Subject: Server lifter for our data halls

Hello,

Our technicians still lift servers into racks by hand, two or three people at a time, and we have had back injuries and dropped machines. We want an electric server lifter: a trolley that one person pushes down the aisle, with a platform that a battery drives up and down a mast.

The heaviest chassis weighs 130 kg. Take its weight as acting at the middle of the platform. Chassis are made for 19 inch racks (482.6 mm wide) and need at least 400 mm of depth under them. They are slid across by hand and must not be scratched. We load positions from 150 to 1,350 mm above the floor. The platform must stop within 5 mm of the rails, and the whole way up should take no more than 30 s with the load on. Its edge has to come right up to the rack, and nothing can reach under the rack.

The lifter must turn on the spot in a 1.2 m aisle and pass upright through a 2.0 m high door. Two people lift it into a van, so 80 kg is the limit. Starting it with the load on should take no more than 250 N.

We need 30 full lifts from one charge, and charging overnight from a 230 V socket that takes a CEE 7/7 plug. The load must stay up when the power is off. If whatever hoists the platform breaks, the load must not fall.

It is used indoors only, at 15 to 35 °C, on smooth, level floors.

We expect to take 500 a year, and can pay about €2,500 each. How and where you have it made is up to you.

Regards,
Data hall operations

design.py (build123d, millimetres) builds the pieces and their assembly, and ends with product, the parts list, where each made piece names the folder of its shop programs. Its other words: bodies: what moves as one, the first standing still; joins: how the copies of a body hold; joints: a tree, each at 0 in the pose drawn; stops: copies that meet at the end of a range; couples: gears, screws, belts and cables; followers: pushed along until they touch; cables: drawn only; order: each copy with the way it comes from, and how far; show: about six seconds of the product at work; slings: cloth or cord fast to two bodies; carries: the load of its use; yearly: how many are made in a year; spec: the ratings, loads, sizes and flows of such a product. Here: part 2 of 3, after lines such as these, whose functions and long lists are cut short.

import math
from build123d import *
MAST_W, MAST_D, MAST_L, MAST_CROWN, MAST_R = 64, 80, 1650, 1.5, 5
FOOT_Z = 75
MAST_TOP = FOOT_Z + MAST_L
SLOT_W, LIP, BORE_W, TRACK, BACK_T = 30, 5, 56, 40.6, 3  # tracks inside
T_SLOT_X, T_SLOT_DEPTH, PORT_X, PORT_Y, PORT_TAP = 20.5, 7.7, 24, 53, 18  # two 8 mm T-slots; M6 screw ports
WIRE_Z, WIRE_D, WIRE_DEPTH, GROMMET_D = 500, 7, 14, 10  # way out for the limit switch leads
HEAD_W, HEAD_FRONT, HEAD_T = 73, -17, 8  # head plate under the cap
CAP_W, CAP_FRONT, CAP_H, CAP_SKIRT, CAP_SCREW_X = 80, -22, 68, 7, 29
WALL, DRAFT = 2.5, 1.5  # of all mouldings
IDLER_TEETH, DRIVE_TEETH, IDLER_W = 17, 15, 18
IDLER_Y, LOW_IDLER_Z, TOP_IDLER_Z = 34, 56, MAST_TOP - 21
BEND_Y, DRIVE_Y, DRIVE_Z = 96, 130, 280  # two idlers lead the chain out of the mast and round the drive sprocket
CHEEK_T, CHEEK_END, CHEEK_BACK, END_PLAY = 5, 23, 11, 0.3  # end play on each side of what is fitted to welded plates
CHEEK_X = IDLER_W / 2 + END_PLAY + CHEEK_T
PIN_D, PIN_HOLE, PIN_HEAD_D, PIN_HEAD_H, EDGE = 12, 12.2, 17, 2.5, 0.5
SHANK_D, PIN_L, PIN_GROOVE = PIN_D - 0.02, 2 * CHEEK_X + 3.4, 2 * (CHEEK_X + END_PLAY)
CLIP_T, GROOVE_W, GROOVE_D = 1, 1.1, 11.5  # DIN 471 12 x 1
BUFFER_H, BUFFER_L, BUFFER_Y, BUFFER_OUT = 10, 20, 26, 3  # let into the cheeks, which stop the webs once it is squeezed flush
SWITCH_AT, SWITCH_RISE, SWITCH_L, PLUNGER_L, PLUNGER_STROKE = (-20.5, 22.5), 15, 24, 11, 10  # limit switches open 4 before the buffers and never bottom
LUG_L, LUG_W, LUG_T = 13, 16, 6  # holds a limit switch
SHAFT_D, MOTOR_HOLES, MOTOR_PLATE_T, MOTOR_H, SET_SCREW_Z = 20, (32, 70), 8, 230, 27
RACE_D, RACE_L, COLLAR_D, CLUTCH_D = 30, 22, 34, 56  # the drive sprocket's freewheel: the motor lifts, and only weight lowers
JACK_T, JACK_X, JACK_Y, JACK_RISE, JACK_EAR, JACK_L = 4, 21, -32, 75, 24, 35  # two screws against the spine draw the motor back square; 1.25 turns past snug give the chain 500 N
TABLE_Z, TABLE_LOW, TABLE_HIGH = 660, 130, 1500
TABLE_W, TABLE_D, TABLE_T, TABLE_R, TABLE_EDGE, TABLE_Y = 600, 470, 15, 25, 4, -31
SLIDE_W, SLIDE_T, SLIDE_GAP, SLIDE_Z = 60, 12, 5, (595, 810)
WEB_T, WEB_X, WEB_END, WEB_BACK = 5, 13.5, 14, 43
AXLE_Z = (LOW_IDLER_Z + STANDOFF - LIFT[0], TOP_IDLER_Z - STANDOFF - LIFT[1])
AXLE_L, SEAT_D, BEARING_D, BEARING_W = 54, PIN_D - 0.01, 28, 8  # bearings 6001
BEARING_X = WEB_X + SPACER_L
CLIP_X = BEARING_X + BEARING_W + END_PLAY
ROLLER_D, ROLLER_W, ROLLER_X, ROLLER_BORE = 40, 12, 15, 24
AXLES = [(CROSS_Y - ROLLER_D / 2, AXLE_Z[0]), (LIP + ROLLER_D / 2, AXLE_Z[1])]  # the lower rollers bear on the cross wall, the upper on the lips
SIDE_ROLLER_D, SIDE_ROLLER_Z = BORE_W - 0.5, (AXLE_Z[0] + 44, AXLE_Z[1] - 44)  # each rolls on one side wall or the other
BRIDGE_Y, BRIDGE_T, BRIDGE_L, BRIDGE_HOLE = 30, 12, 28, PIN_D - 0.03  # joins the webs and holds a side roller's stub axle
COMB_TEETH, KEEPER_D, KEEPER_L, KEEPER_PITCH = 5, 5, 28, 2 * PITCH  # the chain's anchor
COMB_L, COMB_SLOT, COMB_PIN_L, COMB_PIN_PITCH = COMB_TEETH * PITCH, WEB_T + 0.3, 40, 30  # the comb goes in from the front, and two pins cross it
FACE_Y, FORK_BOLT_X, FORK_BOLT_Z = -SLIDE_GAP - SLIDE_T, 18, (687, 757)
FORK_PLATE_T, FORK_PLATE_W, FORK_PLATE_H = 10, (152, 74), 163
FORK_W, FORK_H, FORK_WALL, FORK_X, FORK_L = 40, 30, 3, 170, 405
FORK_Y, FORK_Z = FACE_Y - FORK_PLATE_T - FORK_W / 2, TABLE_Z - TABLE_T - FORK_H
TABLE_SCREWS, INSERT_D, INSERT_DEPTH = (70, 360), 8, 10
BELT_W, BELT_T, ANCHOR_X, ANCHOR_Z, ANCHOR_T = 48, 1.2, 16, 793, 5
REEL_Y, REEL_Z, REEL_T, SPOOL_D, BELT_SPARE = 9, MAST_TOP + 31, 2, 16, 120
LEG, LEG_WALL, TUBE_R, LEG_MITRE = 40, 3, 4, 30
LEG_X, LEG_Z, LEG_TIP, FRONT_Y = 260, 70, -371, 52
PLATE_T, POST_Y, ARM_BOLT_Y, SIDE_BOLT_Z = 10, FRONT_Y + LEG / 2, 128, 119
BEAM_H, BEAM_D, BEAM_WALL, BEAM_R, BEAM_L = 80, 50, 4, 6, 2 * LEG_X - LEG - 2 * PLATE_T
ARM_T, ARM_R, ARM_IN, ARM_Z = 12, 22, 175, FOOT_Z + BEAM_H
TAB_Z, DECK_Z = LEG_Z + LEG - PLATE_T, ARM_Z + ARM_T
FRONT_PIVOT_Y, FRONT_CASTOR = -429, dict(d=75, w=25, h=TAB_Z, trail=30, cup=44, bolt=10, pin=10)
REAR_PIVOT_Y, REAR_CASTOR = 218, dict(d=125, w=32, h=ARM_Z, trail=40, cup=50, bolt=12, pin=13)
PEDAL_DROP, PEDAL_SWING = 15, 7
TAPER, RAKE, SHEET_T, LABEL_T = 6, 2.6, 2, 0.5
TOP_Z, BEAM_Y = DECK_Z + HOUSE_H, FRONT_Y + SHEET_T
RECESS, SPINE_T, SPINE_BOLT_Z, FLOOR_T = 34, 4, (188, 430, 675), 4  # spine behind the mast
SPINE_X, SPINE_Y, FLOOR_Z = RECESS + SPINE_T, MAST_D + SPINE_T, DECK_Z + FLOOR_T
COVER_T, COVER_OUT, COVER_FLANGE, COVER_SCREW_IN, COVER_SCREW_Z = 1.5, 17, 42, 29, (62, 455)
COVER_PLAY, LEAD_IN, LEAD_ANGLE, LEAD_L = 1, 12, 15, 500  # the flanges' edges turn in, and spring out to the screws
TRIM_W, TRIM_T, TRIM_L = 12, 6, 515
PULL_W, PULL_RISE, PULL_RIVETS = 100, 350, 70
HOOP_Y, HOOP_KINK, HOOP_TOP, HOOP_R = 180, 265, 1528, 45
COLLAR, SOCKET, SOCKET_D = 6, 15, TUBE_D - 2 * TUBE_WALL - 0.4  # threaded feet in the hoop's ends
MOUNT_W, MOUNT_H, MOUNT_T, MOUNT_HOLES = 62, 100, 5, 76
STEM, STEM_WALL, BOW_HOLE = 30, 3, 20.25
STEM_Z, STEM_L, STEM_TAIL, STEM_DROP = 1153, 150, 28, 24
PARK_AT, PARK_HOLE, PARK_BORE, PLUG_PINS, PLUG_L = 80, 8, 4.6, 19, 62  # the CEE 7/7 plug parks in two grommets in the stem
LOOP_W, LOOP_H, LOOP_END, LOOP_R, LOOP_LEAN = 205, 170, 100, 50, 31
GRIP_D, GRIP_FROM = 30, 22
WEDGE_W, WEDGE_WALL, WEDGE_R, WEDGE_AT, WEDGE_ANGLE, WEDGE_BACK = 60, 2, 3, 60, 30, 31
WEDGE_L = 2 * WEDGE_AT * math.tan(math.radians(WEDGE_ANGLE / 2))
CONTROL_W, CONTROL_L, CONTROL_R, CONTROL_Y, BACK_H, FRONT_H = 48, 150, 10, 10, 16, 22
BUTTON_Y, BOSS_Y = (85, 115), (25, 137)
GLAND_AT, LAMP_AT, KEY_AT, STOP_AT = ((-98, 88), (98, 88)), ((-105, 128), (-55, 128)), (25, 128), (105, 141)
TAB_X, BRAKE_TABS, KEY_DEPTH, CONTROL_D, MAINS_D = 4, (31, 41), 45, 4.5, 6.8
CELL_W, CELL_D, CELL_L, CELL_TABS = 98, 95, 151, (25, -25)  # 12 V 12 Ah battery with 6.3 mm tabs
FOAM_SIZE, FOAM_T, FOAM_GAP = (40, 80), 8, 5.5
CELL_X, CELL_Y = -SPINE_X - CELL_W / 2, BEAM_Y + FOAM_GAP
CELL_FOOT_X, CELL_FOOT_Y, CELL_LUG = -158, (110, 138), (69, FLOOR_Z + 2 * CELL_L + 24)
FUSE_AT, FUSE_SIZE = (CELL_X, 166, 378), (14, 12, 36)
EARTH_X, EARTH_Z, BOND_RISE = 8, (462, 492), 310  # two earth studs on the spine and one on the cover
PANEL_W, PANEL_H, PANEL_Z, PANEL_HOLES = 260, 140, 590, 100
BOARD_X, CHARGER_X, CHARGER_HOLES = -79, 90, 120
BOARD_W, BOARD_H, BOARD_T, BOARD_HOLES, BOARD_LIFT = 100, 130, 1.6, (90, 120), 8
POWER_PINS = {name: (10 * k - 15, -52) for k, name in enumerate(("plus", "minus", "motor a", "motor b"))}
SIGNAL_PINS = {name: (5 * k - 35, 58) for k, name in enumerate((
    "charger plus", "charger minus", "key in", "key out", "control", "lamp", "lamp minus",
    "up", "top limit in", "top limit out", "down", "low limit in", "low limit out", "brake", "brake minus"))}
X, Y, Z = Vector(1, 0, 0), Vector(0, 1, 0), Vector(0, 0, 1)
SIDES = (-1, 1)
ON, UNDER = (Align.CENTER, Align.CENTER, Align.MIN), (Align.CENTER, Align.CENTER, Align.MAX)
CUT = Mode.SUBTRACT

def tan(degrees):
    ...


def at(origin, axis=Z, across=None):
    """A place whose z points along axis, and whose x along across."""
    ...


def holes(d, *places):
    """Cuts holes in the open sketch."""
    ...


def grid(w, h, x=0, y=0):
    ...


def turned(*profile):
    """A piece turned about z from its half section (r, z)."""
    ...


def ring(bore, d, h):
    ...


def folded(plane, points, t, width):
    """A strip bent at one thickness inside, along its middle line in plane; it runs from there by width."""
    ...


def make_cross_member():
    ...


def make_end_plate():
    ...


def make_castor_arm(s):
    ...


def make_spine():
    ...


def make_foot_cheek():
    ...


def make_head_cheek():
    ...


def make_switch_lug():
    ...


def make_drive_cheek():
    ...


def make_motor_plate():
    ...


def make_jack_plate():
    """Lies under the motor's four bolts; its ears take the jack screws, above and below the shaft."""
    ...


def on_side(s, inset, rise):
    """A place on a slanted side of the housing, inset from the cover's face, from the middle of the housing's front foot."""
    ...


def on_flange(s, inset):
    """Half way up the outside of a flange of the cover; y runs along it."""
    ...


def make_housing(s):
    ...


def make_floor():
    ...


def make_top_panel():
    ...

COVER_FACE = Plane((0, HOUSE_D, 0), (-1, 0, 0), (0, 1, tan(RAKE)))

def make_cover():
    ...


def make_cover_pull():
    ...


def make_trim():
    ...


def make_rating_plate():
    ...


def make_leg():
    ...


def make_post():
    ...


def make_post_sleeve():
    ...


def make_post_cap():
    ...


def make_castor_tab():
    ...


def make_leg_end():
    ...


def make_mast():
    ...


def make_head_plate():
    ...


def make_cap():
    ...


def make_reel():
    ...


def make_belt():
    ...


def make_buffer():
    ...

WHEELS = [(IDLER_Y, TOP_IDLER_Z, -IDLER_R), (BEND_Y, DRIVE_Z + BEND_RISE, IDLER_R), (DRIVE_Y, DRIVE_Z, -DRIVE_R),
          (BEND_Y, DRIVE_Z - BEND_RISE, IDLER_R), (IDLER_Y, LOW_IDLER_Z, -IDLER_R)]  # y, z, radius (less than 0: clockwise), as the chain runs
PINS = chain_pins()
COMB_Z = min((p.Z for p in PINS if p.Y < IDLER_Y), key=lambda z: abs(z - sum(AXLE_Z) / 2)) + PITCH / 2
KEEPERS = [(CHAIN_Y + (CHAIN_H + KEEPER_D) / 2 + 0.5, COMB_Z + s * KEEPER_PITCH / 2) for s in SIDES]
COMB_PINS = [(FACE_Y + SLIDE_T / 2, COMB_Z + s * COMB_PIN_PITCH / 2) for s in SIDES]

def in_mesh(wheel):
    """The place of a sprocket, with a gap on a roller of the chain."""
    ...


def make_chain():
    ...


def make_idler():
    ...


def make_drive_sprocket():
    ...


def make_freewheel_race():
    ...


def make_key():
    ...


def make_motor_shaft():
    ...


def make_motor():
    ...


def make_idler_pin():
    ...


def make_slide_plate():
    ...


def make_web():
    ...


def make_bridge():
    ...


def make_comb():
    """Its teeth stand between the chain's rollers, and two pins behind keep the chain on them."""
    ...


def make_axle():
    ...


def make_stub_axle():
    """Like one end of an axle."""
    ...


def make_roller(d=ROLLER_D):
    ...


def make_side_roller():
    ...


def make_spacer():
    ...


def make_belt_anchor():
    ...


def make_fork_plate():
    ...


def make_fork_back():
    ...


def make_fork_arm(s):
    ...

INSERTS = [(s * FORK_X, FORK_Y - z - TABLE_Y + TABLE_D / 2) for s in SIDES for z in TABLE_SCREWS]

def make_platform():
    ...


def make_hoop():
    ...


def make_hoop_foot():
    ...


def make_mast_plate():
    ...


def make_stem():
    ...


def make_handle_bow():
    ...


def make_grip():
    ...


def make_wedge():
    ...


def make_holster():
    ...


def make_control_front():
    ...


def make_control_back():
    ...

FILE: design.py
# ---------------------------------------------------------------- inside the housing

def make_battery_clamp():
    left, top, t = -CELL_W / 2 - FOAM_GAP - SHEET_T / 2, 2 * CELL_L + FOAM_GAP + SHEET_T / 2, SHEET_T / 2
    with BuildPart() as clamp:
        back = CELL_D - 6
        add(folded(Plane.XZ.offset(-back), [(left - 25, t), (left, t), (left, top), (CELL_W / 2 - t, top), (CELL_W / 2 - t, top + 27)], SHEET_T, back))
        add(folded(Plane.XY.offset(12), [(left, back), (left, CELL_D + t), (left + 20, CELL_D + t)], SHEET_T, top - 24))
        with Locations(*[(CELL_FOOT_X - CELL_X, y - CELL_Y) for y in CELL_FOOT_Y]):
            Hole(2.5, 3)
        with Locations(at((CELL_W / 2, CELL_LUG[0] - CELL_Y, CELL_LUG[1] - FLOOR_Z), X)):
            Hole(2.5, 3)
    return clamp.part


def make_battery_pad():
    with BuildPart() as pad:
        Box(*FOAM_SIZE, FOAM_T, align=ON)
    return pad.part

def make_battery():
    with BuildPart() as battery:
        Box(CELL_W, CELL_D, CELL_L, align=(Align.CENTER, Align.MIN, Align.MIN))
        fillet(battery.edges(), 3)
        with Locations(*[(x, CELL_D, CELL_L - 20) for x in CELL_TABS]):
            Box(6.3, 16, 0.8)
    return battery.part


def make_electrics_panel():
    with BuildPart() as panel:
        with BuildSketch():  # x points to the product's left
            RectangleRounded(PANEL_W, PANEL_H, 5)
            holes(4.5, *grid(2 * T_SLOT_X, PANEL_HOLES))
            holes(4.2, *grid(*BOARD_HOLES, -BOARD_X))
            holes(4, *[(-CHARGER_X, s * CHARGER_HOLES / 2) for s in SIDES])
        extrude(amount=SHEET_T)
    return panel.part


def make_board():
    with BuildPart() as board:
        with BuildSketch():
            Rectangle(BOARD_W, BOARD_H)
            holes(3.2, *grid(*BOARD_HOLES))
        extrude(amount=BOARD_T)
    return board.part


def make_charger():
    with BuildPart() as charger:
        Box(60, CHARGER_HOLES - 16, 36, align=ON)
        Box(24, CHARGER_HOLES + 12, 2, align=ON)
        with GridLocations(0, CHARGER_HOLES, 1, 2):
            Hole(2.25)
    return charger.part


# ---------------------------------------------------------------- bought parts

def make_castor_head(cup, bolt, pin, **_):
    bore, king = bolt / 2 + 0.1, bolt / 2 + 2.1
    return turned((bore, -pin), (king + 2.5, -pin), (king + 2.5, -8), (king, -8), (king, -5), (cup / 2, -5), (cup / 2, -2), (cup / 2 - 2, 0), (bore, 0))


def make_castor_fork(d, w, h, trail, cup, bolt, **_):
    axle, half = d / 2 - h, w / 2 + 2
    with BuildPart() as fork:
        with BuildSketch(Plane.XY.offset(-5.2)):
            Circle(cup / 2 + 1)
            Rectangle(trail + 6, 2 * half + 5, align=(Align.MIN, Align.CENTER))
            Circle(bolt / 2 + 2.2, mode=CUT)
        extrude(amount=-2.5)
        add(Pos(0, 0, -12) * ring(cup - 3, cup + 2, 4.5))
        for s in SIDES:
            with BuildSketch(Plane.XZ.offset(s * half)):
                Polygon((-15, -7), (-15, -16), (trail - 8, axle - 6), (trail + 10, axle), (trail + 6, -7), align=None)
                with Locations((trail, axle)):
                    Circle(10)
            extrude(amount=s * 2.5)
        with BuildSketch(Plane.XZ.offset(-half)):  # the axle's nut
            with Locations((trail, axle)):
                RegularPolygon(7.5, 6)
        extrude(amount=-9)
        if d == REAR_CASTOR["d"]:  # the brake pedal's pivot, and the foot guard
            with Locations(at((trail, 0, -PEDAL_DROP), Y)):
                Cylinder(2, 2 * half)
            with BuildSketch(Plane.XY.offset(30 - h)):
                with Locations((trail, 0)):
                    RectangleRounded(d + 18, 2 * half + 11, 8)
                    RectangleRounded(d + 12, 2 * half + 5, 5, mode=CUT)
            extrude(amount=18)
            with Locations(*[(trail, s * (half + 4), axle) for s in SIDES]):
                Box(22, 3, 20, align=UNDER)
        with Locations(at((trail, 0, axle), Y)):
            Hole(4)
    return fork.part


def make_castor_axle(d, w, **_):
    outside = w / 2 + (7.5 if d == REAR_CASTOR["d"] else 4.5)
    with BuildPart() as axle:
        add(at((0, 0, -outside), -Z) * make_screw("ISO4017", 8, outside + w / 2 + 11))
    return axle.part


def make_castor_pedal(w, **_):
    with BuildPart() as pedal:
        add(folded(Plane.XZ.offset(-w / 2), [(0, 0), (22, -1), (48, -7), (68, -3)], 2, w))
        add(folded(Plane.XZ.offset(-w / 4), [(16, -1), (22, -17), (33, -22)], 2, w / 2))  # the shoe
        with Locations(at((0, 0, 0), Y)):
            Cylinder(4, w)
            Hole(2.1)
    return pedal.part


def make_castor_wheel(d, w, **_):
    r, hub = d / 2 - 7, w / 2 + 1.8
    half = [(r, w / 2), (r - 3, w / 2), (r - 5, w / 2 - 3), (11, w / 2 - 3), (9, hub), (4.1, hub)]
    return turned(*[(x, -z) for x, z in reversed(half)], *half)


def make_castor_tyre(d, w, **_):
    with BuildPart() as tyre:
        Cylinder(d / 2, w)
        fillet(tyre.edges().filter_by(GeomType.CIRCLE), 6)
        Hole(d / 2 - 7)
    return tyre.part


def make_tube_plug(w, h, wall, r):
    with BuildPart() as plug:
        with BuildSketch():
            RectangleRounded(w, h, r)
        extrude(amount=5)
        fillet(plug.edges().group_by(Axis.Z)[-1], 2)
        with BuildSketch():
            Rectangle(w - 2 * wall - 2.4, h - 2 * wall - 2.4)
        extrude(amount=-13)
        with BuildSketch(*[Plane.XY.offset(-3 * k) for k in range(1, 5)]):  # ribs, as they lie in the tube
            RectangleRounded(w - 2 * wall + 0.08, h - 2 * wall + 0.08, r - wall)
        extrude(amount=0.9)
        Box(w - 2 * wall - 5.6, h - 2 * wall - 5.6, 13, align=UNDER, mode=CUT)
    return plug.part


def make_switch():
    return turned((0, -SWITCH_L), (4, -SWITCH_L), (4, 0), (2.05, 0), (2.05, -6 - PLUNGER_STROKE), (0, -6 - PLUNGER_STROKE))


def make_panel_body(d, head_d, head_h, depth, bore=0):
    """A switch or lamp for a round hole, with two tabs behind; its head sits on z = 0."""
    with BuildPart() as body:
        add(turned((0, -depth), (d / 2, -depth), (d / 2, 0), (head_d / 2, 0), (head_d / 2, head_h - 0.5), (head_d / 2 - 0.5, head_h), (0, head_h)))
        with Locations(*[(s * TAB_X, 0, -depth) for s in SIDES]):
            Box(0.5, 2.8, 7, align=UNDER)
        if bore:
            with Locations((0, 0, head_h)):
                Hole(bore / 2, 6)
    return body.part


def make_lamp(lens):
    with BuildPart() as lamp:
        Cylinder(6.5, 5 + lens, align=ON)
        fillet(lamp.edges().sort_by(Axis.Z)[-1], lens / 2)
        add(make_panel_body(12, 16, 5, 24))
    return lamp.part


def make_key_switch():
    with BuildPart() as head:
        add(turned((0, -16), (11, -16), (11, -14), (10.4, -14), (10.4, -12), (11, -12), (11, 0), (15, 0), (15, 7.5), (13.5, 9), (9.6, 9), (9.6, 2), (0, 2)))
        with Locations((0, 11.5, 0)):
            Box(3, 2.4, 1.6, align=UNDER)
    return head.part


def make_key_contacts(w=9.8, l=40):
    with BuildPart() as block:
        with Locations((0, 0, -12)):
            Box(30, 34, 8, align=UNDER)
            Hole(11, 4)
        add(Pos(0, 0, -14) * ring(21, 24, 1.8))  # snaps into the head's groove
        with Locations((0, 0, -20)):
            Box(w, l, KEY_DEPTH - 20, align=UNDER)
    return block.part


def make_lock():
    with BuildPart() as lock:
        Cylinder(9.5, 8.5, align=ON)
        Box(8, 2, 24, align=ON)
        with Locations(at((0, 0, 30), Y)):
            Cylinder(10, 2)
    return lock.part


def make_stop_button():
    return turned((0, 5.1), (9.5, 5.1), (9.5, 13), (20, 13), (20, 20), (16, 24), (0, 25))


def make_gland():
    with BuildPart() as gland:
        add(turned((0, -8), (8, -8), (8, 0), (7.6, 3.5), (7.6, 5.5), (10.6, 5.5), (10.6, 19), (7.6, 25), (0, 25)))
        with BuildSketch():
            RegularPolygon(9.5, 6, major_radius=False)
        extrude(amount=3.5)
        Hole(MAINS_D / 2)  # it grips cords of 4 to 8
    return gland.part


def make_mains_plug():
    with BuildPart() as plug:
        add(turned((0, 0), (18.4, 0), (18.4, 17.5), (19.75, 17.5), (19.75, 21.5), (9, 38), (6.4, 38), (4.5, PLUG_L), (0, PLUG_L)))
        with GridLocations(PLUG_PINS, 0, 2, 1):
            Cylinder(2.4, 19, align=UNDER)
    return plug.part


def make_circlip():
    with BuildPart() as clip:
        with BuildSketch():
            with Locations((0, 0.3)):
                Circle(7.2)
            with Locations((0, -6)):
                RectangleRounded(9.5, 4, 1)
            Circle(GROOVE_D / 2, mode=CUT)
            Rectangle(3.3, 10, align=(Align.CENTER, Align.MAX), mode=CUT)
        extrude(amount=CLIP_T)
    return clip.part


SLOT_NUT_THREAD = 8  # thread diameter
SLOT_NUT_L = 22  # length along the groove
SLOT_NUT_W = 13.5  # width under the lips
SLOT_NUT_B = 6.4  # thickness under the lips
SLOT_NUT_EDGE = 4  # height of the upright sides, above the bevels
SLOT_NUT_NECK = 7.8  # width of the rib that stands in the opening
SLOT_NUT_RIB = 1.2  # height of that rib
SLOT_NUT_END = 8  # from the thread's axis to the near end
SLOT_NUT_BALL = 3.5  # diameter of the sprung ball
SLOT_NUT_OUT = 1.3  # the ball stands out, pressed in by the groove's floor

def make_slot_nut_nut():
    low = SLOT_NUT_W / 2 - (SLOT_NUT_B - SLOT_NUT_EDGE)  # half the width of the underside, between 45 degree bevels
    with BuildPart() as nut:
        with BuildSketch(Plane.YZ.offset(-SLOT_NUT_END)):
            with BuildLine():
                Polyline((-SLOT_NUT_W / 2, 0), (-SLOT_NUT_W / 2, -SLOT_NUT_EDGE), (-low, -SLOT_NUT_B), (low, -SLOT_NUT_B), (SLOT_NUT_W / 2, -SLOT_NUT_EDGE), (SLOT_NUT_W / 2, 0),
                         (SLOT_NUT_NECK / 2, 0), (SLOT_NUT_NECK / 2, SLOT_NUT_RIB), (-SLOT_NUT_NECK / 2, SLOT_NUT_RIB), (-SLOT_NUT_NECK / 2, 0), close=True)
            make_face()
        extrude(amount=SLOT_NUT_L)
        with Locations((SLOT_NUT_L - SLOT_NUT_END - SLOT_NUT_BALL / 2 - 0.6, 0, SLOT_NUT_BALL / 2 - SLOT_NUT_B - SLOT_NUT_OUT)):
            Sphere(SLOT_NUT_BALL / 2)  # the sprung ball, which presses on the groove's floor
        Cylinder(SLOT_NUT_THREAD / 2, 4 * SLOT_NUT_B, mode=Mode.SUBTRACT)
    return nut.part


def make_rivet():
    return turned((0, -5.5), (3, -5.5), (3, -3.5), (2, -3.5), (2, 0), (3.5, 0), (2, 2), (0, 2.2))


def make_clinch_nut():
    return turned((2.5, -0.9), (3.2, -0.9), (3.2, 0), (4.35, 0), (4.35, 2), (2.5, 2))


def make_grommet():
    neck, sleeve, end = GROMMET_D / 2 + 0.2, WIRE_D / 2, -SPINE_T - WIRE_DEPTH
    return turned((2.5, end - 2), (sleeve, end - 2), (sleeve + 0.5, end), (sleeve, end), (sleeve, -SPINE_T), (neck, -SPINE_T), (neck, 0), (7, 0), (7, 1.5), (2.5, 1.5))


def make_plug_grommet():
    r, bore = PARK_HOLE / 2, PARK_BORE / 2
    return turned((bore, -STEM_WALL - 1.5), (r + 1, -STEM_WALL - 1.5), (r + 1, -STEM_WALL), (r, -STEM_WALL), (r, 0), (r + 2, 0), (r + 2, 1.5), (bore, 1.5))


def make_fuse():
    with BuildPart() as holder:
        Box(*FUSE_SIZE)
        fillet(holder.edges(), 2)
    return holder.part


def make_earth_stud():
    return turned((0, 0), (3.25, 0), (3.25, 1), (2.5, 1), (2.5, 12), (0, 12))


def make_earth_tag():
    with BuildPart() as tag:
        add(ring(5.3, 8, 0.75))
        with Locations((0, 3, 0)):
            Box(3.3, 5, 0.75, align=(Align.CENTER, Align.MIN, Align.MIN))
        with Locations(at((0, 7, 1.65), Y)):
            Cylinder(2.15, 10, align=ON)
    return tag.part


def make_flange_nut():
    with BuildPart() as nut:
        add(make_nut(5, 8, 5))
        add(ring(5, 11.8, 1))
    return nut.part


def make_insert():
    r = INSERT_D / 2 + 0.05  # over its knurl
    return turned((3, -8), (r, -8), (r, 0), (3, 0))


def make_grip_plug():
    return turned((0, 3), (13, 3), (GRIP_D / 2, 0), *[corner for z in (0, -3, -6) for corner in ((7.3, z), (8.4, z - 0.5), (7.5, z - 2.9))], (0, -8.9))


def make_cord_bush():
    return turned((2, -5), (6, -5), (6, -2.8), (4, -2.8), (4, 0), (4.8, 0), (3.2, 14), (2.25, 14), (2, 0))  # its neck grips the cord


def make_washer(d):
    return ring(*{6: (6.4, 12, 1.6), 10: (10.5, 20, 2)}[d])


def make_nut(d, flats, h):
    with BuildPart() as nut:
        with BuildSketch():
            RegularPolygon(flats / 2, 6, major_radius=False)
            Circle(d / 2, mode=CUT)
        extrude(amount=h)
    return nut.part


HEADS = {"ISO4762": {6: (10, 6, 5), 8: (13, 8, 6)}, "ISO7380": {4: (7.6, 2.2, 2.5), 5: (9.5, 2.75, 3), 6: (10.5, 3.3, 4), 8: (14, 4.4, 5)},
         "ISO7045": {2.9: (5.5, 2.4, 2), 3: (5.6, 2.4, 2)}, "ISO4017": {4: (7, 2.8, 0), 8: (13, 5.3, 0), 10: (16, 6.4, 0), 12: (18, 7.5, 0)},
         "ISO10642": {8: (17.92, 4.96, 5)}}  # head across, head high, key


def make_screw(standard, d, length):
    across, high, key = HEADS[standard][d]
    with BuildPart() as screw:
        Cylinder(d / 2, length, align=UNDER)
        if standard == "ISO4017":
            with BuildSketch():
                RegularPolygon(across / 2, 6, major_radius=False)
            extrude(amount=high)
            return screw.part
        if standard == "ISO10642":
            Cone(d / 2, across / 2, high, align=UNDER)
        else:
            Cylinder(across / 2, high, align=ON)
            fillet(screw.edges().sort_by(Axis.Z)[-1], high * (0.1 if standard == "ISO4762" else 0.8))
        with BuildSketch(screw.faces().sort_by(Axis.Z)[-1]):
            RegularPolygon(key / 2, 6, major_radius=False)
        extrude(amount=-high / 2, mode=CUT)
    return screw.part


# ---------------------------------------------------------------- places

HOUSE = Pos(0, FRONT_Y, DECK_Z)
PULL = HOUSE * Location(COVER_FACE) * Pos(0, PULL_RISE)
COVER_SCREWS = [HOUSE * on_side(s, COVER_SCREW_IN, rise) for s in SIDES for rise in COVER_SCREW_Z]
TRIMS = [HOUSE * on_flange(s, COVER_OUT - TRIM_W / 2 - 0.3) for s in SIDES]
CASTORS = [(Location((s * LEG_X, y, size["h"]), swivel), size) for y, size, swivel in ((FRONT_PIVOT_Y, FRONT_CASTOR, -50), (REAR_PIVOT_Y, REAR_CASTOR, 72)) for s in SIDES]
HUBS = [place * at((size["trail"], 0, size["d"] / 2 - size["h"]), Y) for place, size in CASTORS]
PEDALS = [place * Pos(size["trail"], 0, -PEDAL_DROP) for place, size in CASTORS[2:]]
IDLERS = WHEELS[:2] + WHEELS[3:]
DRIVE = in_mesh(WHEELS[2])
MOTOR = Pos(SPINE_X + MOTOR_PLATE_T, DRIVE_Y, DRIVE_Z)
MOTOR_BOLTS = [at((SPINE_X - JACK_T, y, z), -X) for y, z in grid(*MOTOR_HOLES, DRIVE_Y, DRIVE_Z)]
JACKS = [at((JACK_X, SPINE_Y, DRIVE_Z - s * JACK_RISE), Y) for s in SIDES]
MAST_ENDS = [(LOW_IDLER_Z, 1), (TOP_IDLER_Z, -1)]  # each idler's height, and the way to the carriage
SWITCHES = [at((*SWITCH_AT, z + way * SWITCH_RISE), way * Z, X) for z, way in MAST_ENDS]
SET_SCREWS = [DRIVE * at(way * r + Z * SET_SCREW_Z, way) for way, r in ((X, SHAFT_D / 2 + 2.5), (-Y, SHAFT_D / 2))]  # on the key, on the shaft
AXLE_ENDS = [at((0, y, z), s * X, Y) for y, z in AXLES for s in SIDES]
STUBS = [at((0, BRIDGE_Y - WEB_X, z), Y, X) for z in SIDE_ROLLER_Z]
ROLLER_SEATS = AXLE_ENDS + STUBS
MOUNTS = [at((0, MAST_D, z), Y, X) for z in (HOOP_TOP, STEM_Z)]
MAST_BOLTS = [(at((s * T_SLOT_X, MAST_D, z), Y, X), SPINE_T) for z in SPINE_BOLT_Z for s in SIDES] + [
    (mount * Pos(x, y), MOUNT_T) for mount in MOUNTS for x, y in grid(2 * T_SLOT_X, MOUNT_HOLES)]
STEM_AT = at((0, MAST_D + MOUNT_T, STEM_Z), (0, 1, -tan(STEM_DROP)), (0, -tan(STEM_DROP), -1))
BAR = (STEM_AT * Pos(0, 0, STEM_L)).position
BOWS = [Location(BAR, (90 + LOOP_LEAN, turn, 0)) for turn in (180, 0)]
APEX = (STEM_AT * Pos(-STEM / 2, 0, STEM_L - WEDGE_BACK)).position
WEDGE = Location(APEX, (-STEM_DROP - WEDGE_ANGLE / 2, 0, -90)) * Pos(WEDGE_AT, 0, -WEDGE_L / 2)
HOLSTER = Location(APEX, (-STEM_DROP - WEDGE_ANGLE, 0, 180))
CONTROL = HOLSTER * Pos(0, CONTROL_Y, SHEET_T + BACK_H)
BUTTONS = [CONTROL * Pos(0, y, FRONT_H) for y in BUTTON_Y]
PLUG = STEM_AT * at((0, -STEM / 2 - 1.5, PARK_AT), -Y, Z)
PANEL = at((0, SPINE_Y, PANEL_Z), Y, -X)
BOARD = PANEL * Pos(-BOARD_X, 0, BOARD_LIFT)
CHARGER = PANEL * Pos(-CHARGER_X, 0, SHEET_T)
CHARGER_STUDS = [PANEL * Pos(-CHARGER_X, s * CHARGER_HOLES / 2) for s in SIDES]
EARTHS = [*[at((EARTH_X, SPINE_Y, z), Y, Z) for z in EARTH_Z], HOUSE * Location(COVER_FACE) * at((0, BOND_RISE, -COVER_T), -Z, X)]
TABLE_SEATS = [at((x, y + TABLE_Y - TABLE_D / 2, FORK_Z + FORK_H - FORK_WALL), -Z) for x, y in INSERTS]
CELLS = [Pos(CELL_X, CELL_Y, FLOOR_Z + k * CELL_L) for k in (0, 1)]
CELL_PADS = [*[p * at((0, 0, CELL_L / 2), Y, X) for p in CELLS], *[p * at((-CELL_W / 2, CELL_D / 2, CELL_L / 2), X, Y) for p in CELLS], CELLS[1] * at((0, CELL_D / 2, CELL_L), -Z, Y)]
CELL_BOLTS = [*[Pos(CELL_FOOT_X, y, FLOOR_Z + SHEET_T) for y in CELL_FOOT_Y], at((-SPINE_X - SHEET_T, *CELL_LUG), -X)]
GLANDS, LAMPS, (KEY, STOP) = ([Pos(x, y, TOP_Z + SHEET_T) for x, y in places] for places in (GLAND_AT, LAMP_AT, [KEY_AT, STOP_AT]))
STOP_TABS = [STOP * at((x, y, -KEY_DEPTH), -Z) for y in (-10, 10) for x in (-8, 8)]  # motor and brake from the board, then on to the motor and the brake
BELOW = Pos(0, 0, -SHEET_T) * Rot(180, 0, 0)

if __name__ == "__main__":
    assembly = Compound(children=[
        Pos(0, BEAM_Y + BEAM_D / 2, FOOT_Z + BEAM_H / 2) * make_cross_member(),  # Cross member-1
        *[Pos(s * (BEAM_L + PLATE_T) / 2, BEAM_Y + BEAM_D / 2, FOOT_Z + BEAM_H / 2) * make_end_plate() for s in SIDES],  # End plate
        Pos(-LEG_X, 0, ARM_Z) * make_castor_arm(-1),  # Left arm-1
        Pos(LEG_X, 0, ARM_Z) * make_castor_arm(1),  # Right arm-1
        Pos(0, MAST_D, FOOT_Z) * make_spine(),  # Spine-1
        *[at((s * (CHEEK_X - CHEEK_T / 2), IDLER_Y, LOW_IDLER_Z), X, Y) * make_foot_cheek() for s in SIDES],  # Foot cheek
        SWITCHES[0] * Pos(0, 0, -LUG_T / 2) * make_switch_lug(),  # Foot lug-1
        SWITCHES[1] * Pos(0, 0, -LUG_T / 2) * make_switch_lug(),  # Head lug-1
        *[Pos(s * (CHEEK_X - CHEEK_T / 2), BEND_Y, DRIVE_Z) * make_drive_cheek() for s in SIDES],  # Drive cheek
        Pos(SPINE_X, DRIVE_Y, DRIVE_Z) * make_motor_plate(),  # Motor plate-1
        HOUSE * make_housing(-1),  # Left housing-1
        HOUSE * make_housing(1),  # Right housing-1
        Pos(0, 0, DECK_Z) * make_floor(),  # Floor-1
        Pos(0, 0, TOP_Z) * make_top_panel(),  # Top panel-1
        at((150, FRONT_Y, 114), -Y, X) * make_rating_plate(),  # Rating plate-1
        HOUSE * make_cover(),  # Cover-1
        *[p * make_trim() for p in TRIMS],  # Trim
        PULL * make_cover_pull(),  # Cover pull-1
        *[PULL * Pos(s * PULL_RIVETS / 2, 0, SHEET_T) * make_rivet() for s in SIDES],  # Rivet
        *[p * Pos(0, 0, -SHEET_T - COVER_PLAY - COVER_T) * Rot(180, 0, 0) * make_clinch_nut() for p in COVER_SCREWS],  # Clinch nut
        *[p * make_screw("ISO7380", 5, 8) for p in COVER_SCREWS],  # Cover screw
        *[at((s * LEG_X, POST_Y, LEG_Z + LEG / 2), -Y, Z) * make_leg() for s in SIDES],  # Leg
        *[at((s * LEG_X, POST_Y, LEG_Z + LEG / 2), Z, -Y) * make_post() for s in SIDES],  # Post
        *[at((s * LEG_X - LEG / 2, POST_Y, SIDE_BOLT_Z), X) * make_post_sleeve() for s in SIDES],  # Post sleeve
        *[Pos(s * LEG_X, POST_Y, ARM_Z - PLATE_T) * make_post_cap() for s in SIDES],  # Post cap
        *[Pos(s * LEG_X, FRONT_PIVOT_Y, TAB_Z) * make_castor_tab() for s in SIDES],  # Castor tab
        *[Location((s * LEG_X, LEG_TIP + LEG / 2 * tan(LEG_MITRE), LEG_Z), (90 + LEG_MITRE, 0, 0)) * make_leg_end() for s in SIDES],  # Leg end
        *[Pos(s * LEG_X, y, DECK_Z) * make_washer(10) for s in SIDES for y in (POST_Y, ARM_BOLT_Y)],  # Leg washer
        *[at((s * (LEG_X + LEG / 2), POST_Y, SIDE_BOLT_Z), s * X) * make_washer(10) for s in SIDES],  # Leg washer
        *[Pos(s * LEG_X, y, DECK_Z + 2) * make_screw("ISO4017", 10, 25) for s in SIDES for y in (POST_Y, ARM_BOLT_Y)],  # Arm bolt
        *[at((s * (LEG_X + LEG / 2 + 2), POST_Y, SIDE_BOLT_Z), s * X) * make_screw("ISO4017", 10, 55) for s in SIDES],  # Post bolt
        *[p * make_castor_head(**size) for p, size in CASTORS[:2]],  # Front castor head
        *[p * make_castor_fork(**size) for p, size in CASTORS[:2]],  # Front castor fork
        *[p * make_castor_wheel(**FRONT_CASTOR) for p in HUBS[:2]],  # Front castor wheel
        *[p * make_castor_tyre(**FRONT_CASTOR) for p in HUBS[:2]],  # Front castor tyre
        *[p * make_castor_axle(**FRONT_CASTOR) for p in HUBS[:2]],  # Front castor axle
        *[p * make_castor_head(**size) for p, size in CASTORS[2:]],  # Rear castor head
        *[p * make_castor_fork(**size) for p, size in CASTORS[2:]],  # Rear castor fork
        *[p * make_castor_wheel(**REAR_CASTOR) for p in HUBS[2:]],  # Rear castor wheel
        *[p * make_castor_tyre(**REAR_CASTOR) for p in HUBS[2:]],  # Rear castor tyre
        *[p * make_castor_axle(**REAR_CASTOR) for p in HUBS[2:]],  # Rear castor axle
        *[p * make_castor_pedal(**REAR_CASTOR) for p in PEDALS],  # Brake pedal
        *[p * at((0, 0, -size["pin"]), -Z) * make_screw("ISO4017", size["bolt"], size["pin"] + PLATE_T) for p, size in CASTORS[:2]],  # Front castor bolt
        *[p * at((0, 0, -size["pin"]), -Z) * make_screw("ISO4017", size["bolt"], size["pin"] + ARM_T) for p, size in CASTORS[2:]],  # Rear castor bolt
        Pos(0, 0, FOOT_Z) * make_mast(),  # Mast-1
        *[p * Pos(0, 0, -BACK_T) * Rot(0, 0, 90) * make_slot_nut_nut() for p, t in MAST_BOLTS],  # Slot nut
        *[p * Pos(0, 0, t) * make_screw("ISO4762", 8, 14) for p, t in MAST_BOLTS],  # Mast screw
        at((-T_SLOT_X, SPINE_Y, WIRE_Z), Y) * make_grommet(),  # Grommet-1
        Pos(0, 0, MAST_TOP) * make_head_plate(),  # Head plate-1
        *[at((s * (CHEEK_X - CHEEK_T / 2), IDLER_Y, TOP_IDLER_Z), -X, Y) * make_head_cheek() for s in SIDES],  # Head cheek
        *[Pos(s * PORT_X, PORT_Y, MAST_TOP + HEAD_T + REEL_T) * make_screw("ISO4762", 6, 25) for s in SIDES],  # Head screw
        Pos(0, 0, MAST_TOP + HEAD_T) * make_reel(),  # Belt reel-1
        Pos(0, REEL_Y, REEL_Z) * make_belt(),  # Safety belt-1
        Pos(0, 0, MAST_TOP - CAP_SKIRT) * make_cap(),  # Cap-1
        *[at((s * CAP_SCREW_X, MAST_D + WALL + 0.2, MAST_TOP + HEAD_T / 2), Y) * make_screw("ISO7380", 4, 8) for s in SIDES],  # Cap screw
        *[at((s * (CHEEK_X - CHEEK_T / 2), BUFFER_Y, z + way * (CHEEK_END + BUFFER_OUT - BUFFER_H)), way * Z, X) * make_buffer() for z, way in MAST_ENDS for s in SIDES],  # Buffer
        *[p * make_switch() for p in SWITCHES],  # Limit switch
        *[p * Pos(0, 0, -6) * Cylinder(2, PLUNGER_L + 6, align=ON) for p in SWITCHES],  # Switch plunger
        *[in_mesh(w) * make_idler() for w in IDLERS],  # Idler
        *[at((-IDLER_W / 2, y, z), X) * ring(PIN_D, 18, IDLER_W) for y, z, _ in IDLERS],  # Idler race
        *[at((-CHEEK_X, y, z), X) * make_idler_pin() for y, z, _ in IDLERS],  # Idler pin

        *[at((PIN_GROOVE - CHEEK_X + 0.05, y, z), X, Z) * make_circlip() for y, z, _ in IDLERS],  # Circlip
        MOTOR * make_motor(),  # Gear motor-1

        DRIVE * make_motor_shaft(),  # Motor shaft-1
        DRIVE * make_key(),  # Key-1
        DRIVE * make_drive_sprocket(),  # Drive sprocket-1
        DRIVE * make_freewheel_race(),  # Freewheel race-1
        *[p * Pos(0, 0, 5) * Cylinder(3, 5, align=UNDER) for p in SET_SCREWS],  # Set screw
        Pos(SPINE_X, DRIVE_Y, DRIVE_Z) * make_jack_plate(),  # Jack plate-1
        *[p * Pos(0, 0, JACK_L) * make_screw("ISO4017", 8, JACK_L) for p in JACKS],  # Jack screw
        *[p * Pos(0, 0, DRIVE_Y + JACK_Y + JACK_T / 2 - SPINE_Y) * make_nut(8, 13, 6.8) for p in JACKS],  # Jack nut
        *[p * make_screw("ISO4017", 8, 25) for p in MOTOR_BOLTS],  # Motor bolt
        make_chain(),  # Chain-1
        Pos(0, -SLIDE_GAP, SLIDE_Z[0]) * make_slide_plate(),  # Slide plate-1
        *[Pos(s * (WEB_X - WEB_T / 2), 0, AXLE_Z[0]) * make_web() for s in SIDES],  # Web
        *[p * Pos(0, 0, WEB_X) * make_bridge() for p in STUBS],  # Bridge
        Pos(0, 0, COMB_Z) * make_comb(),  # Chain comb-1
        *[at((-COMB_PIN_L / 2, y, z), X) * ring(KEEPER_D - 2, KEEPER_D, COMB_PIN_L) for y, z in COMB_PINS],  # Comb pin
        *[at((-KEEPER_L / 2, y, z), X) * ring(KEEPER_D - 2, KEEPER_D, KEEPER_L) for y, z in KEEPERS],  # Keeper pin
        *[p * make_axle() for p in AXLE_ENDS[::2]],  # Axle
        *[p * make_stub_axle() for p in STUBS],  # Stub axle
        *[p * Pos(0, 0, WEB_X) * make_spacer() for p in ROLLER_SEATS],  # Spacer
        *[p * Pos(0, 0, BEARING_X) * ring(PIN_D, 17.1, BEARING_W) for p in ROLLER_SEATS],  # Bearing inner
        *[p * Pos(0, 0, BEARING_X) * ring(17.2, BEARING_D, BEARING_W) for p in ROLLER_SEATS],  # Bearing outer
        *[p * Pos(0, 0, ROLLER_X) * make_roller() for p in AXLE_ENDS],  # Roller
        *[p * Pos(0, 0, CLIP_X + 0.05) * make_circlip() for p in ROLLER_SEATS],  # Circlip
        *[p * Pos(0, 0, ROLLER_X) * make_side_roller() for p in STUBS],  # Side roller
        Pos(0, FACE_Y, ANCHOR_Z) * make_belt_anchor(),  # Belt anchor-1
        *[at((s * ANCHOR_X, FACE_Y - ANCHOR_T, ANCHOR_Z), -Y) * make_screw("ISO4017", 8, 16) for s in SIDES],  # Anchor bolt
        Pos(0, FACE_Y, FORK_Z) * make_fork_plate(),  # Fork plate-1
        *[at((s * FORK_BOLT_X, FACE_Y - FORK_PLATE_T, z), -Y) * make_screw("ISO7380", 8, 20) for z in FORK_BOLT_Z for s in SIDES],  # Fork screw
        at((-FORK_X, FORK_Y, FORK_Z + FORK_H / 2), X, -Y) * make_fork_back(),  # Fork back-1
        at((-FORK_X, FORK_Y, FORK_Z + FORK_H / 2), -Y, X) * make_fork_arm(1),  # Left fork arm-1
        at((FORK_X, FORK_Y, FORK_Z + FORK_H / 2), -Y, -X) * make_fork_arm(-1),  # Right fork arm-1
        *[at((s * FORK_X, FORK_Y - FORK_L, FORK_Z + FORK_H / 2), -Y, X) * make_tube_plug(FORK_W, FORK_H, FORK_WALL, TUBE_R) for s in SIDES],  # Fork plug
        Pos(0, TABLE_Y - TABLE_D / 2, TABLE_Z - TABLE_T) * make_platform(),  # Platform-1
        *[p * Pos(0, 0, -FORK_WALL) * make_insert() for p in TABLE_SEATS],  # Insert
        *[p * make_washer(6) for p in TABLE_SEATS],  # Platform washer
        *[p * Pos(0, 0, 1.6) * make_screw("ISO7380", 6, 12) for p in TABLE_SEATS],  # Platform screw
        Pos(0, HOOP_Y, DECK_Z + COLLAR) * make_hoop(),  # Hoop-1
        *[Pos(s * LEG_X, HOOP_Y, DECK_Z) * make_hoop_foot() for s in SIDES],  # Hoop foot
        *[at((s * LEG_X, HOOP_Y, ARM_Z), -Z) * make_screw("ISO10642", 8, 25) for s in SIDES],  # Hoop screw
        MOUNTS[0] * make_mast_plate(),  # Hoop plate-1
        MOUNTS[1] * make_mast_plate(),  # Handle plate-1
        STEM_AT * make_stem(),  # Stem-1
        STEM_AT * Pos(0, 0, STEM_L + STEM_TAIL) * make_tube_plug(STEM, STEM, STEM_WALL, TUBE_R),  # Stem plug-1
        *[p * make_handle_bow() for p in BOWS],  # Handle bow
        *[p * make_grip() for p in BOWS],  # Grip
        *[p * at((LOOP_END, LOOP_H, 0), -X) * make_grip_plug() for p in BOWS],  # Grip plug
        WEDGE * make_wedge(),  # Wedge-1
        HOLSTER * make_holster(),  # Holster-1
        CONTROL * Rot(0, 180, 0) * make_control_back(),  # Control back-1
        CONTROL * make_control_front(),  # Control front-1
        *[CONTROL * at((0, y, -3), -Z) * make_screw("ISO7045", 2.9, 13) for y in BOSS_Y],  # Control screw
        CONTROL * at((0, 0, 0), -Y) * make_cord_bush(),  # Cord bush-1
        *[p * make_panel_body(16, 18, 2, 26, 12.2) for p in BUTTONS],  # Push button
        *[p * Pos(0, 0, -1.5) * Cylinder(6, 6.5, align=ON) for p in BUTTONS],  # Button cap
        *[p * at((0, 0, -WALL), -Z) * make_nut(16, 18, 3) for p in BUTTONS],  # Button nut
        *[PLUG * Pos(s * PLUG_PINS / 2, 0, -1.5) * make_plug_grommet() for s in SIDES],  # Plug grommet
        PLUG * make_mains_plug(),  # Mains plug-1
        *[p * make_gland() for p in GLANDS],  # Gland
        *[p * BELOW * make_nut(16, 22, 5) for p in GLANDS],  # Gland nut
        LAMPS[0] * make_lamp(11),  # Power lamp-1
        LAMPS[1] * make_lamp(2),  # Charge lamp-1
        *[p * BELOW * make_nut(12, 15, 4) for p in LAMPS],  # Lamp nut
        KEY * make_key_switch(),  # Key switch-1
        KEY * Pos(0, 0, 2.1) * make_lock(),  # Key lock-1
        *[p * BELOW * make_nut(22, 26, 5) for p in (KEY, STOP)],  # Key switch nut
        KEY * make_key_contacts(),  # Key contacts-1
        STOP * make_key_switch(),  # Stop switch-1
        STOP * make_stop_button(),  # Stop button-1
        STOP * make_key_contacts(30, 34),  # Stop contacts-1
        STOP * ring(31, 50, LABEL_T),  # Stop label-1
        *[p * Pos(0, 0, -FOAM_GAP) * make_battery_pad() for p in CELL_PADS],  # Battery pad
        *[p * make_battery() for p in CELLS],  # Battery
        CELLS[0] * make_battery_clamp(),  # Battery clamp-1
        *[p * make_screw("ISO4017", 4, 6) for p in CELL_BOLTS],  # Battery bolt
        Pos(FUSE_AT) * make_fuse(),  # Battery fuse-1
        *[PANEL * Pos(x, y, SHEET_T) * make_screw("ISO7380", 4, 6) for x, y in grid(2 * T_SLOT_X, PANEL_HOLES)],  # Panel screw
        PANEL * make_electrics_panel(),  # Electrics panel-1
        *[BOARD * Pos(x, y, -BOARD_LIFT) * ring(3, 4.2, BOARD_LIFT) for x, y in grid(*BOARD_HOLES)],  # Standoff
        BOARD * make_board(),  # Controller board-1
        *[BOARD * Pos(x, y, BOARD_T) * make_screw("ISO7045", 3, 6) for x, y in grid(*BOARD_HOLES)],  # Board screw
        CHARGER * make_charger(),  # Charger-1
        *[p * Cylinder(2, 10, align=ON) for p in CHARGER_STUDS],  # Charger stud
        *[p * Pos(0, 0, SHEET_T + 2) * make_nut(4, 7, 5) for p in CHARGER_STUDS],  # Charger nut
        *[p * make_earth_stud() for p in EARTHS],  # Earth stud
        *[p * Pos(0, 0, 1) * make_earth_tag() for p in EARTHS],  # Earth tag
        *[p * Pos(0, 0, 1.75) * make_flange_nut() for p in EARTHS],  # Earth nut
    ])


# ---------------------------------------------------------------- product

def each(name, last=1, first=1):
    return [f"{name}-{k}" for k in range(first, last + 1)]


def one(*names):
    return [f"{name}-1" for name in names]


def nth(k, *names):
    return [f"{name}-{k}" for name in names]


def pairs(kind, firsts, seconds):
    """Joins each of firsts to its own of seconds; these share them evenly if they are fewer."""
    return [[a, seconds[k * len(seconds) // len(firsts)], kind] for k, a in enumerate(firsts)]


def thread(d, pitch, start, end, male=False):
    return {"male": male, "d": d, "pitch": pitch, "from": list(start), "to": list(end)}


def made(name, material, finish, **more):
    return {name: {"folder": name.lower().replace(" ", "_"), "material": material, "finish": finish, **more}}


def bought(what, material, finish, grams, **more):
    return {"bought": what, "material": material, "finish": finish, "grams": grams, **more}


def joint(name, kind, on, place, **more):
    return {"name": name, "type": kind, "on": on, "moves": name, "at": list(place.position), "axis": list(place.z_axis.direction), **more}


def put(copies, way, travel):
    return {"put": copies, "from": list(way.z_axis.direction if isinstance(way, Location) else way), "travel": travel}


def each_from(copies, ways, travel):
    return [put([copy], way, travel) for copy, way in zip(copies, ways)]


def group(name, first, *steps):
    return {"group": name, "steps": [{"put": first}, *steps]}


def cable(d, colour, *places, on=()):
    """A lead that runs through each place along its z, and comes into the last against it; on names the bodies of the first places."""
    return {"d": d, "finish": colour + " rubber", "through": [
        [body, list(p.position), list(p.z_axis.direction * (-1 if p is places[-1] else 1))] for body, p in zip([*on, *["frame"] * len(places)], places)]}


def coil(points, radius, pitch):
    """Places on a coiled cord, a third of a turn apart."""
    path = Spline(*points)
    count = round(3 * path.length / pitch)
    return [at(path @ (k / count), path % (k / count), Y.cross(path % (k / count))) * Rot(0, 0, 120 * k) * at((radius, 0, 0), (0, math.tau * radius, pitch))
            for k in range(count + 1)]


def terminal(name):
    x, y = {**POWER_PINS, **SIGNAL_PINS}[name]
    return BOARD * at((x, y, BOARD_T + 3), (0, y, abs(y)))


def tabs(place, depth):
    return [place * at((s * TAB_X, 0, -depth - 5), -Z) for s in SIDES]


def tag(k):
    return EARTHS[k] * at((0, 17, 2.65), Y)


S235, S355, DC01, C45 = "mild steel S235", "structural steel S355", "steel DC01", "steel C45"
RED, GREY, BLACK, ZINC = "#c4161c paint", "#a9adb3 paint", "black plastic", "zinc steel"
OUTWARD = [X * s for s in SIDES]
FRONT_UNIT, REAR_UNIT = "swivel castor 75 x 25, polyurethane, 100 kg, bolt hole 10.2", "swivel castor 125 x 32 with brake and foot guard, 120 kg, bolt hole 12.2"
MOTOR_UNIT = "worm gear motor 24 V 300 W, 60:1, 46 rpm, 45 N m, with spring brake 24 V 11 W"
FREEWHEEL_UNIT = "sprocket 06B-1, 15 teeth, on a sprag freewheel, 80 N m, bore 20, keyway 6"
IDLER_UNIT, SWITCH_UNIT = "idler sprocket 06B-1, 17 teeth, on a double-row ball bearing, bore 12", "plunger limit switch M8 x 1, normally closed, 24 V 1 A, opens at 2 mm of a 10 mm stroke"
BUTTON_UNIT, KEY_UNIT = "push button 16 mm, momentary, 24 V 2 A", "key switch 22 mm, 24 V 5 A"
STOP_UNIT = "emergency stop switch 22 mm, latching, twist to release, two normally closed poles, 24 V DC 30 A"

pieces = {
    **made("Cross member", S235, RED), **made("End plate", S355, RED), **made("Left arm", S355, RED), **made("Right arm", S355, RED),
    **made("Spine", S235, RED), **made("Foot cheek", S355, RED), **made("Drive cheek", S355, RED), **made("Motor plate", S355, RED),
    **made("Left housing", DC01, RED), **made("Right housing", DC01, RED), **made("Floor", S235, RED), **made("Top panel", DC01, RED),
    **made("Cover", DC01, RED), **made("Cover pull", DC01, GREY), **made("Trim", "rubber EPDM", "black rubber"),
    **made("Rating plate", "aluminium 5052-H32", "aluminium"),
    **made("Leg", S355, RED), **made("Post", S355, RED), **made("Post cap", S355, RED), **made("Castor tab", S355, RED), **made("Leg end", S235, RED),
    **made("Post sleeve", S235, RED), **made("Foot lug", S235, RED, folder="switch_lug"), **made("Head lug", S235, "black paint", folder="switch_lug"),
    **made("Mast", "aluminium 6061-T6", "aluminium"), **made("Head plate", S355, "black paint"), **made("Head cheek", S355, "black paint"),
    **made("Cap", "ABS", BLACK), **made("Buffer", "rubber NR", "black rubber"), **made("Idler pin", C45, ZINC),
    **made("Slide plate", S355, GREY), **made("Web", S355, GREY), **made("Bridge", S355, GREY), **made("Chain comb", S355, ZINC), **made("Axle", C45, "blackened steel"),
    **made("Spacer", "free-cutting steel 11SMnPb30", ZINC), **made("Roller", C45, "blackened steel"), **made("Side roller", C45, "blackened steel"),
    **made("Stub axle", C45, "blackened steel"), **made("Jack plate", S235, ZINC),
    **made("Belt anchor", S355, "black paint"), **made("Fork plate", S355, GREY), **made("Fork back", S355, GREY),
    **made("Left fork arm", S355, GREY), **made("Right fork arm", S355, GREY), **made("Platform", "PA6", "white plastic"),
    **made("Hoop", S235, RED), **made("Hoop foot", S235, RED), **made("Hoop plate", S235, RED), **made("Handle plate", S235, GREY, folder="hoop_plate"),
    **made("Stem", S235, GREY), **made("Handle bow", S355, GREY), **made("Wedge", S235, GREY), **made("Holster", DC01, GREY),
    **made("Control back", "ABS", "dark grey plastic"), **made("Control front", "ABS", "dark grey plastic"),
    **made("Battery clamp", DC01, ZINC), **made("Battery pad", "foam", "black foam"), **made("Electrics panel", "galvanised steel DX51D", ZINC),
    **made("Controller board", "FR4", "green plastic"),
    **{name: {"bought": size, **({"finish": ZINC} if "screw" in name else {})} for name, size in {
        "Rivet": "RIVET 4x3.5", "Clinch nut": "CLINCH M5", "Cover screw": "ISO7380 M5x8", "Leg washer": "ISO7089 M10", "Arm bolt": "ISO4017 M10x25",
        "Post bolt": "ISO4017 M10x55", "Mast screw": "ISO4762 M8x14", "Head screw": "ISO4762 M6x25",
        "Cap screw": "ISO7380 M4x8", "Front castor bolt": "ISO4017 M10x20", "Rear castor bolt": "ISO4017 M12x25", "Set screw": "ISO4026 M6x5",
        "Motor bolt": "ISO4017 M8x25", "Jack screw": "ISO4017 M8x35", "Jack nut": "ISO4032 M8", "Bearing inner": "BEARING 6001", "Bearing outer": "BEARING 6001",
        "Anchor bolt": "ISO4017 M8x16", "Fork screw": "ISO7380 M8x20", "Platform washer": "ISO7089 M6",
        "Platform screw": "ISO7380 M6x12", "Hoop screw": "ISO10642 M8x25", "Control screw": "TAPPING 2.9x13", "Panel screw": "ISO7380 M4x6",
        "Battery bolt": "ISO4017 M4x6", "Standoff": "STANDOFF M3x8", "Board screw": "ISO7045 M3x6", "Charger stud": "STUD M4x10",
        "Charger nut": "ISO10511 M4"}.items()},
    "Gland": {"bought": "GLAND M16", "finish": "white plastic"},
    "Insert": bought("brass heat-set insert M6 x 8, for a hole of 8", "brass C360", "brass", 1.5, threads=[thread(6, 1, (0, 0, 0), (0, 0, -8))]),
    "Keeper pin": bought("slotted spring pin ISO 8752 5 x 28, heavy duty", "spring steel", "blackened steel", 2.6),
    "Comb pin": bought("slotted spring pin ISO 8752 5 x 40, heavy duty", "spring steel", "blackened steel", 3.7),
    "Front castor head": bought(FRONT_UNIT, S235, ZINC, 50),
    "Front castor fork": bought(FRONT_UNIT, S235, ZINC, 170), "Front castor axle": bought(FRONT_UNIT, S235, ZINC, 20),
    "Front castor wheel": bought(FRONT_UNIT, "PA6", "light grey plastic", 60), "Front castor tyre": bought(FRONT_UNIT, "TPU", BLACK, 40),
    "Rear castor head": bought(REAR_UNIT, S235, ZINC, 65),
    "Rear castor fork": bought(REAR_UNIT, S235, ZINC, 355), "Rear castor axle": bought(REAR_UNIT, S235, ZINC, 25), "Brake pedal": bought(REAR_UNIT, S235, ZINC, 50),
    "Rear castor wheel": bought(REAR_UNIT, "PA6", "dark grey plastic", 200), "Rear castor tyre": bought(REAR_UNIT, "TPU", BLACK, 90),
    "Slot nut": bought("T-slot nut for profile, slot 8, M8, drop-in with ball, steel", S235, ZINC, 12.6, threads=[thread(8, 1.25, (0, 0, 1.2), (0, 0, -6.4))]),
    "Belt reel": bought("inertia-locking belt retractor for 48 mm webbing, on a foot for two M6 screws", S235, ZINC, 450),
    "Safety belt": bought("polyester webbing 48 x 1.2, 22 kN, with a sewn eye", "fabric", "black fabric", 110),
    "Limit switch": bought(SWITCH_UNIT, "brass C360", "nickel", 7, threads=[thread(8, 1, (0, 0, 0), (0, 0, -SWITCH_L), male=True)]),

    "Switch plunger": bought(SWITCH_UNIT, "stainless steel 304", "stainless steel", 2),
    "Idler": bought(IDLER_UNIT, C45, "blackened steel", 100), "Idler race": bought(IDLER_UNIT, "bearing steel 100Cr6", "steel", 20),
    "Circlip": bought("shaft circlip DIN 471 12 x 1, groove 11.5 x 1.1", "spring steel", "blackened steel", 0.5, flexible=True),
    "Gear motor": bought(MOTOR_UNIT, "aluminium A380", "dark grey paint", 4800, threads=[thread(8, 1.25, (0, y, z), (16, y, z)) for y, z in grid(*MOTOR_HOLES)]),
    "Motor shaft": bought(MOTOR_UNIT, C45, "steel", 190), "Key": bought("parallel key DIN 6885 A 6 x 6 x 32", C45, "steel", 9),
    "Drive sprocket": bought(FREEWHEEL_UNIT, C45, "blackened steel", 240),

    "Freewheel race": bought(FREEWHEEL_UNIT, "bearing steel 100Cr6", "steel", 115,
                             threads=[thread(6, 1, way * COLLAR_D / 2 + Z * SET_SCREW_Z, way * r + Z * SET_SCREW_Z) for way, r in ((X, 12.8), (-Y, SHAFT_D / 2))]),
    "Chain": bought(f"roller chain 06B-1, simplex, {len(PINS)} pitches, closed by a connecting link, breaks at 8.9 kN", C45, "blackened steel", 1490),
    "Fork plug": bought("ribbed plug for tube 40 x 30 x 3", "LDPE", BLACK, 7),
    "Stem plug": bought("ribbed plug for tube 30 x 30 x 3", "LDPE", BLACK, 5),
    "Grip": bought("foam grip sleeve 19 x 30", "foam", "black foam", 25), "Grip plug": bought("ribbed grip end plug for tube 20 x 2", "TPE", "black rubber", 3),
    "Grommet": bought("barbed rubber sleeve grommet for a 10 mm hole", "rubber NBR", "black rubber", 0.8),
    "Plug grommet": bought("rubber grommet, hole 8, bore 4.6, panel 3", "rubber NBR", "black rubber", 0.3),
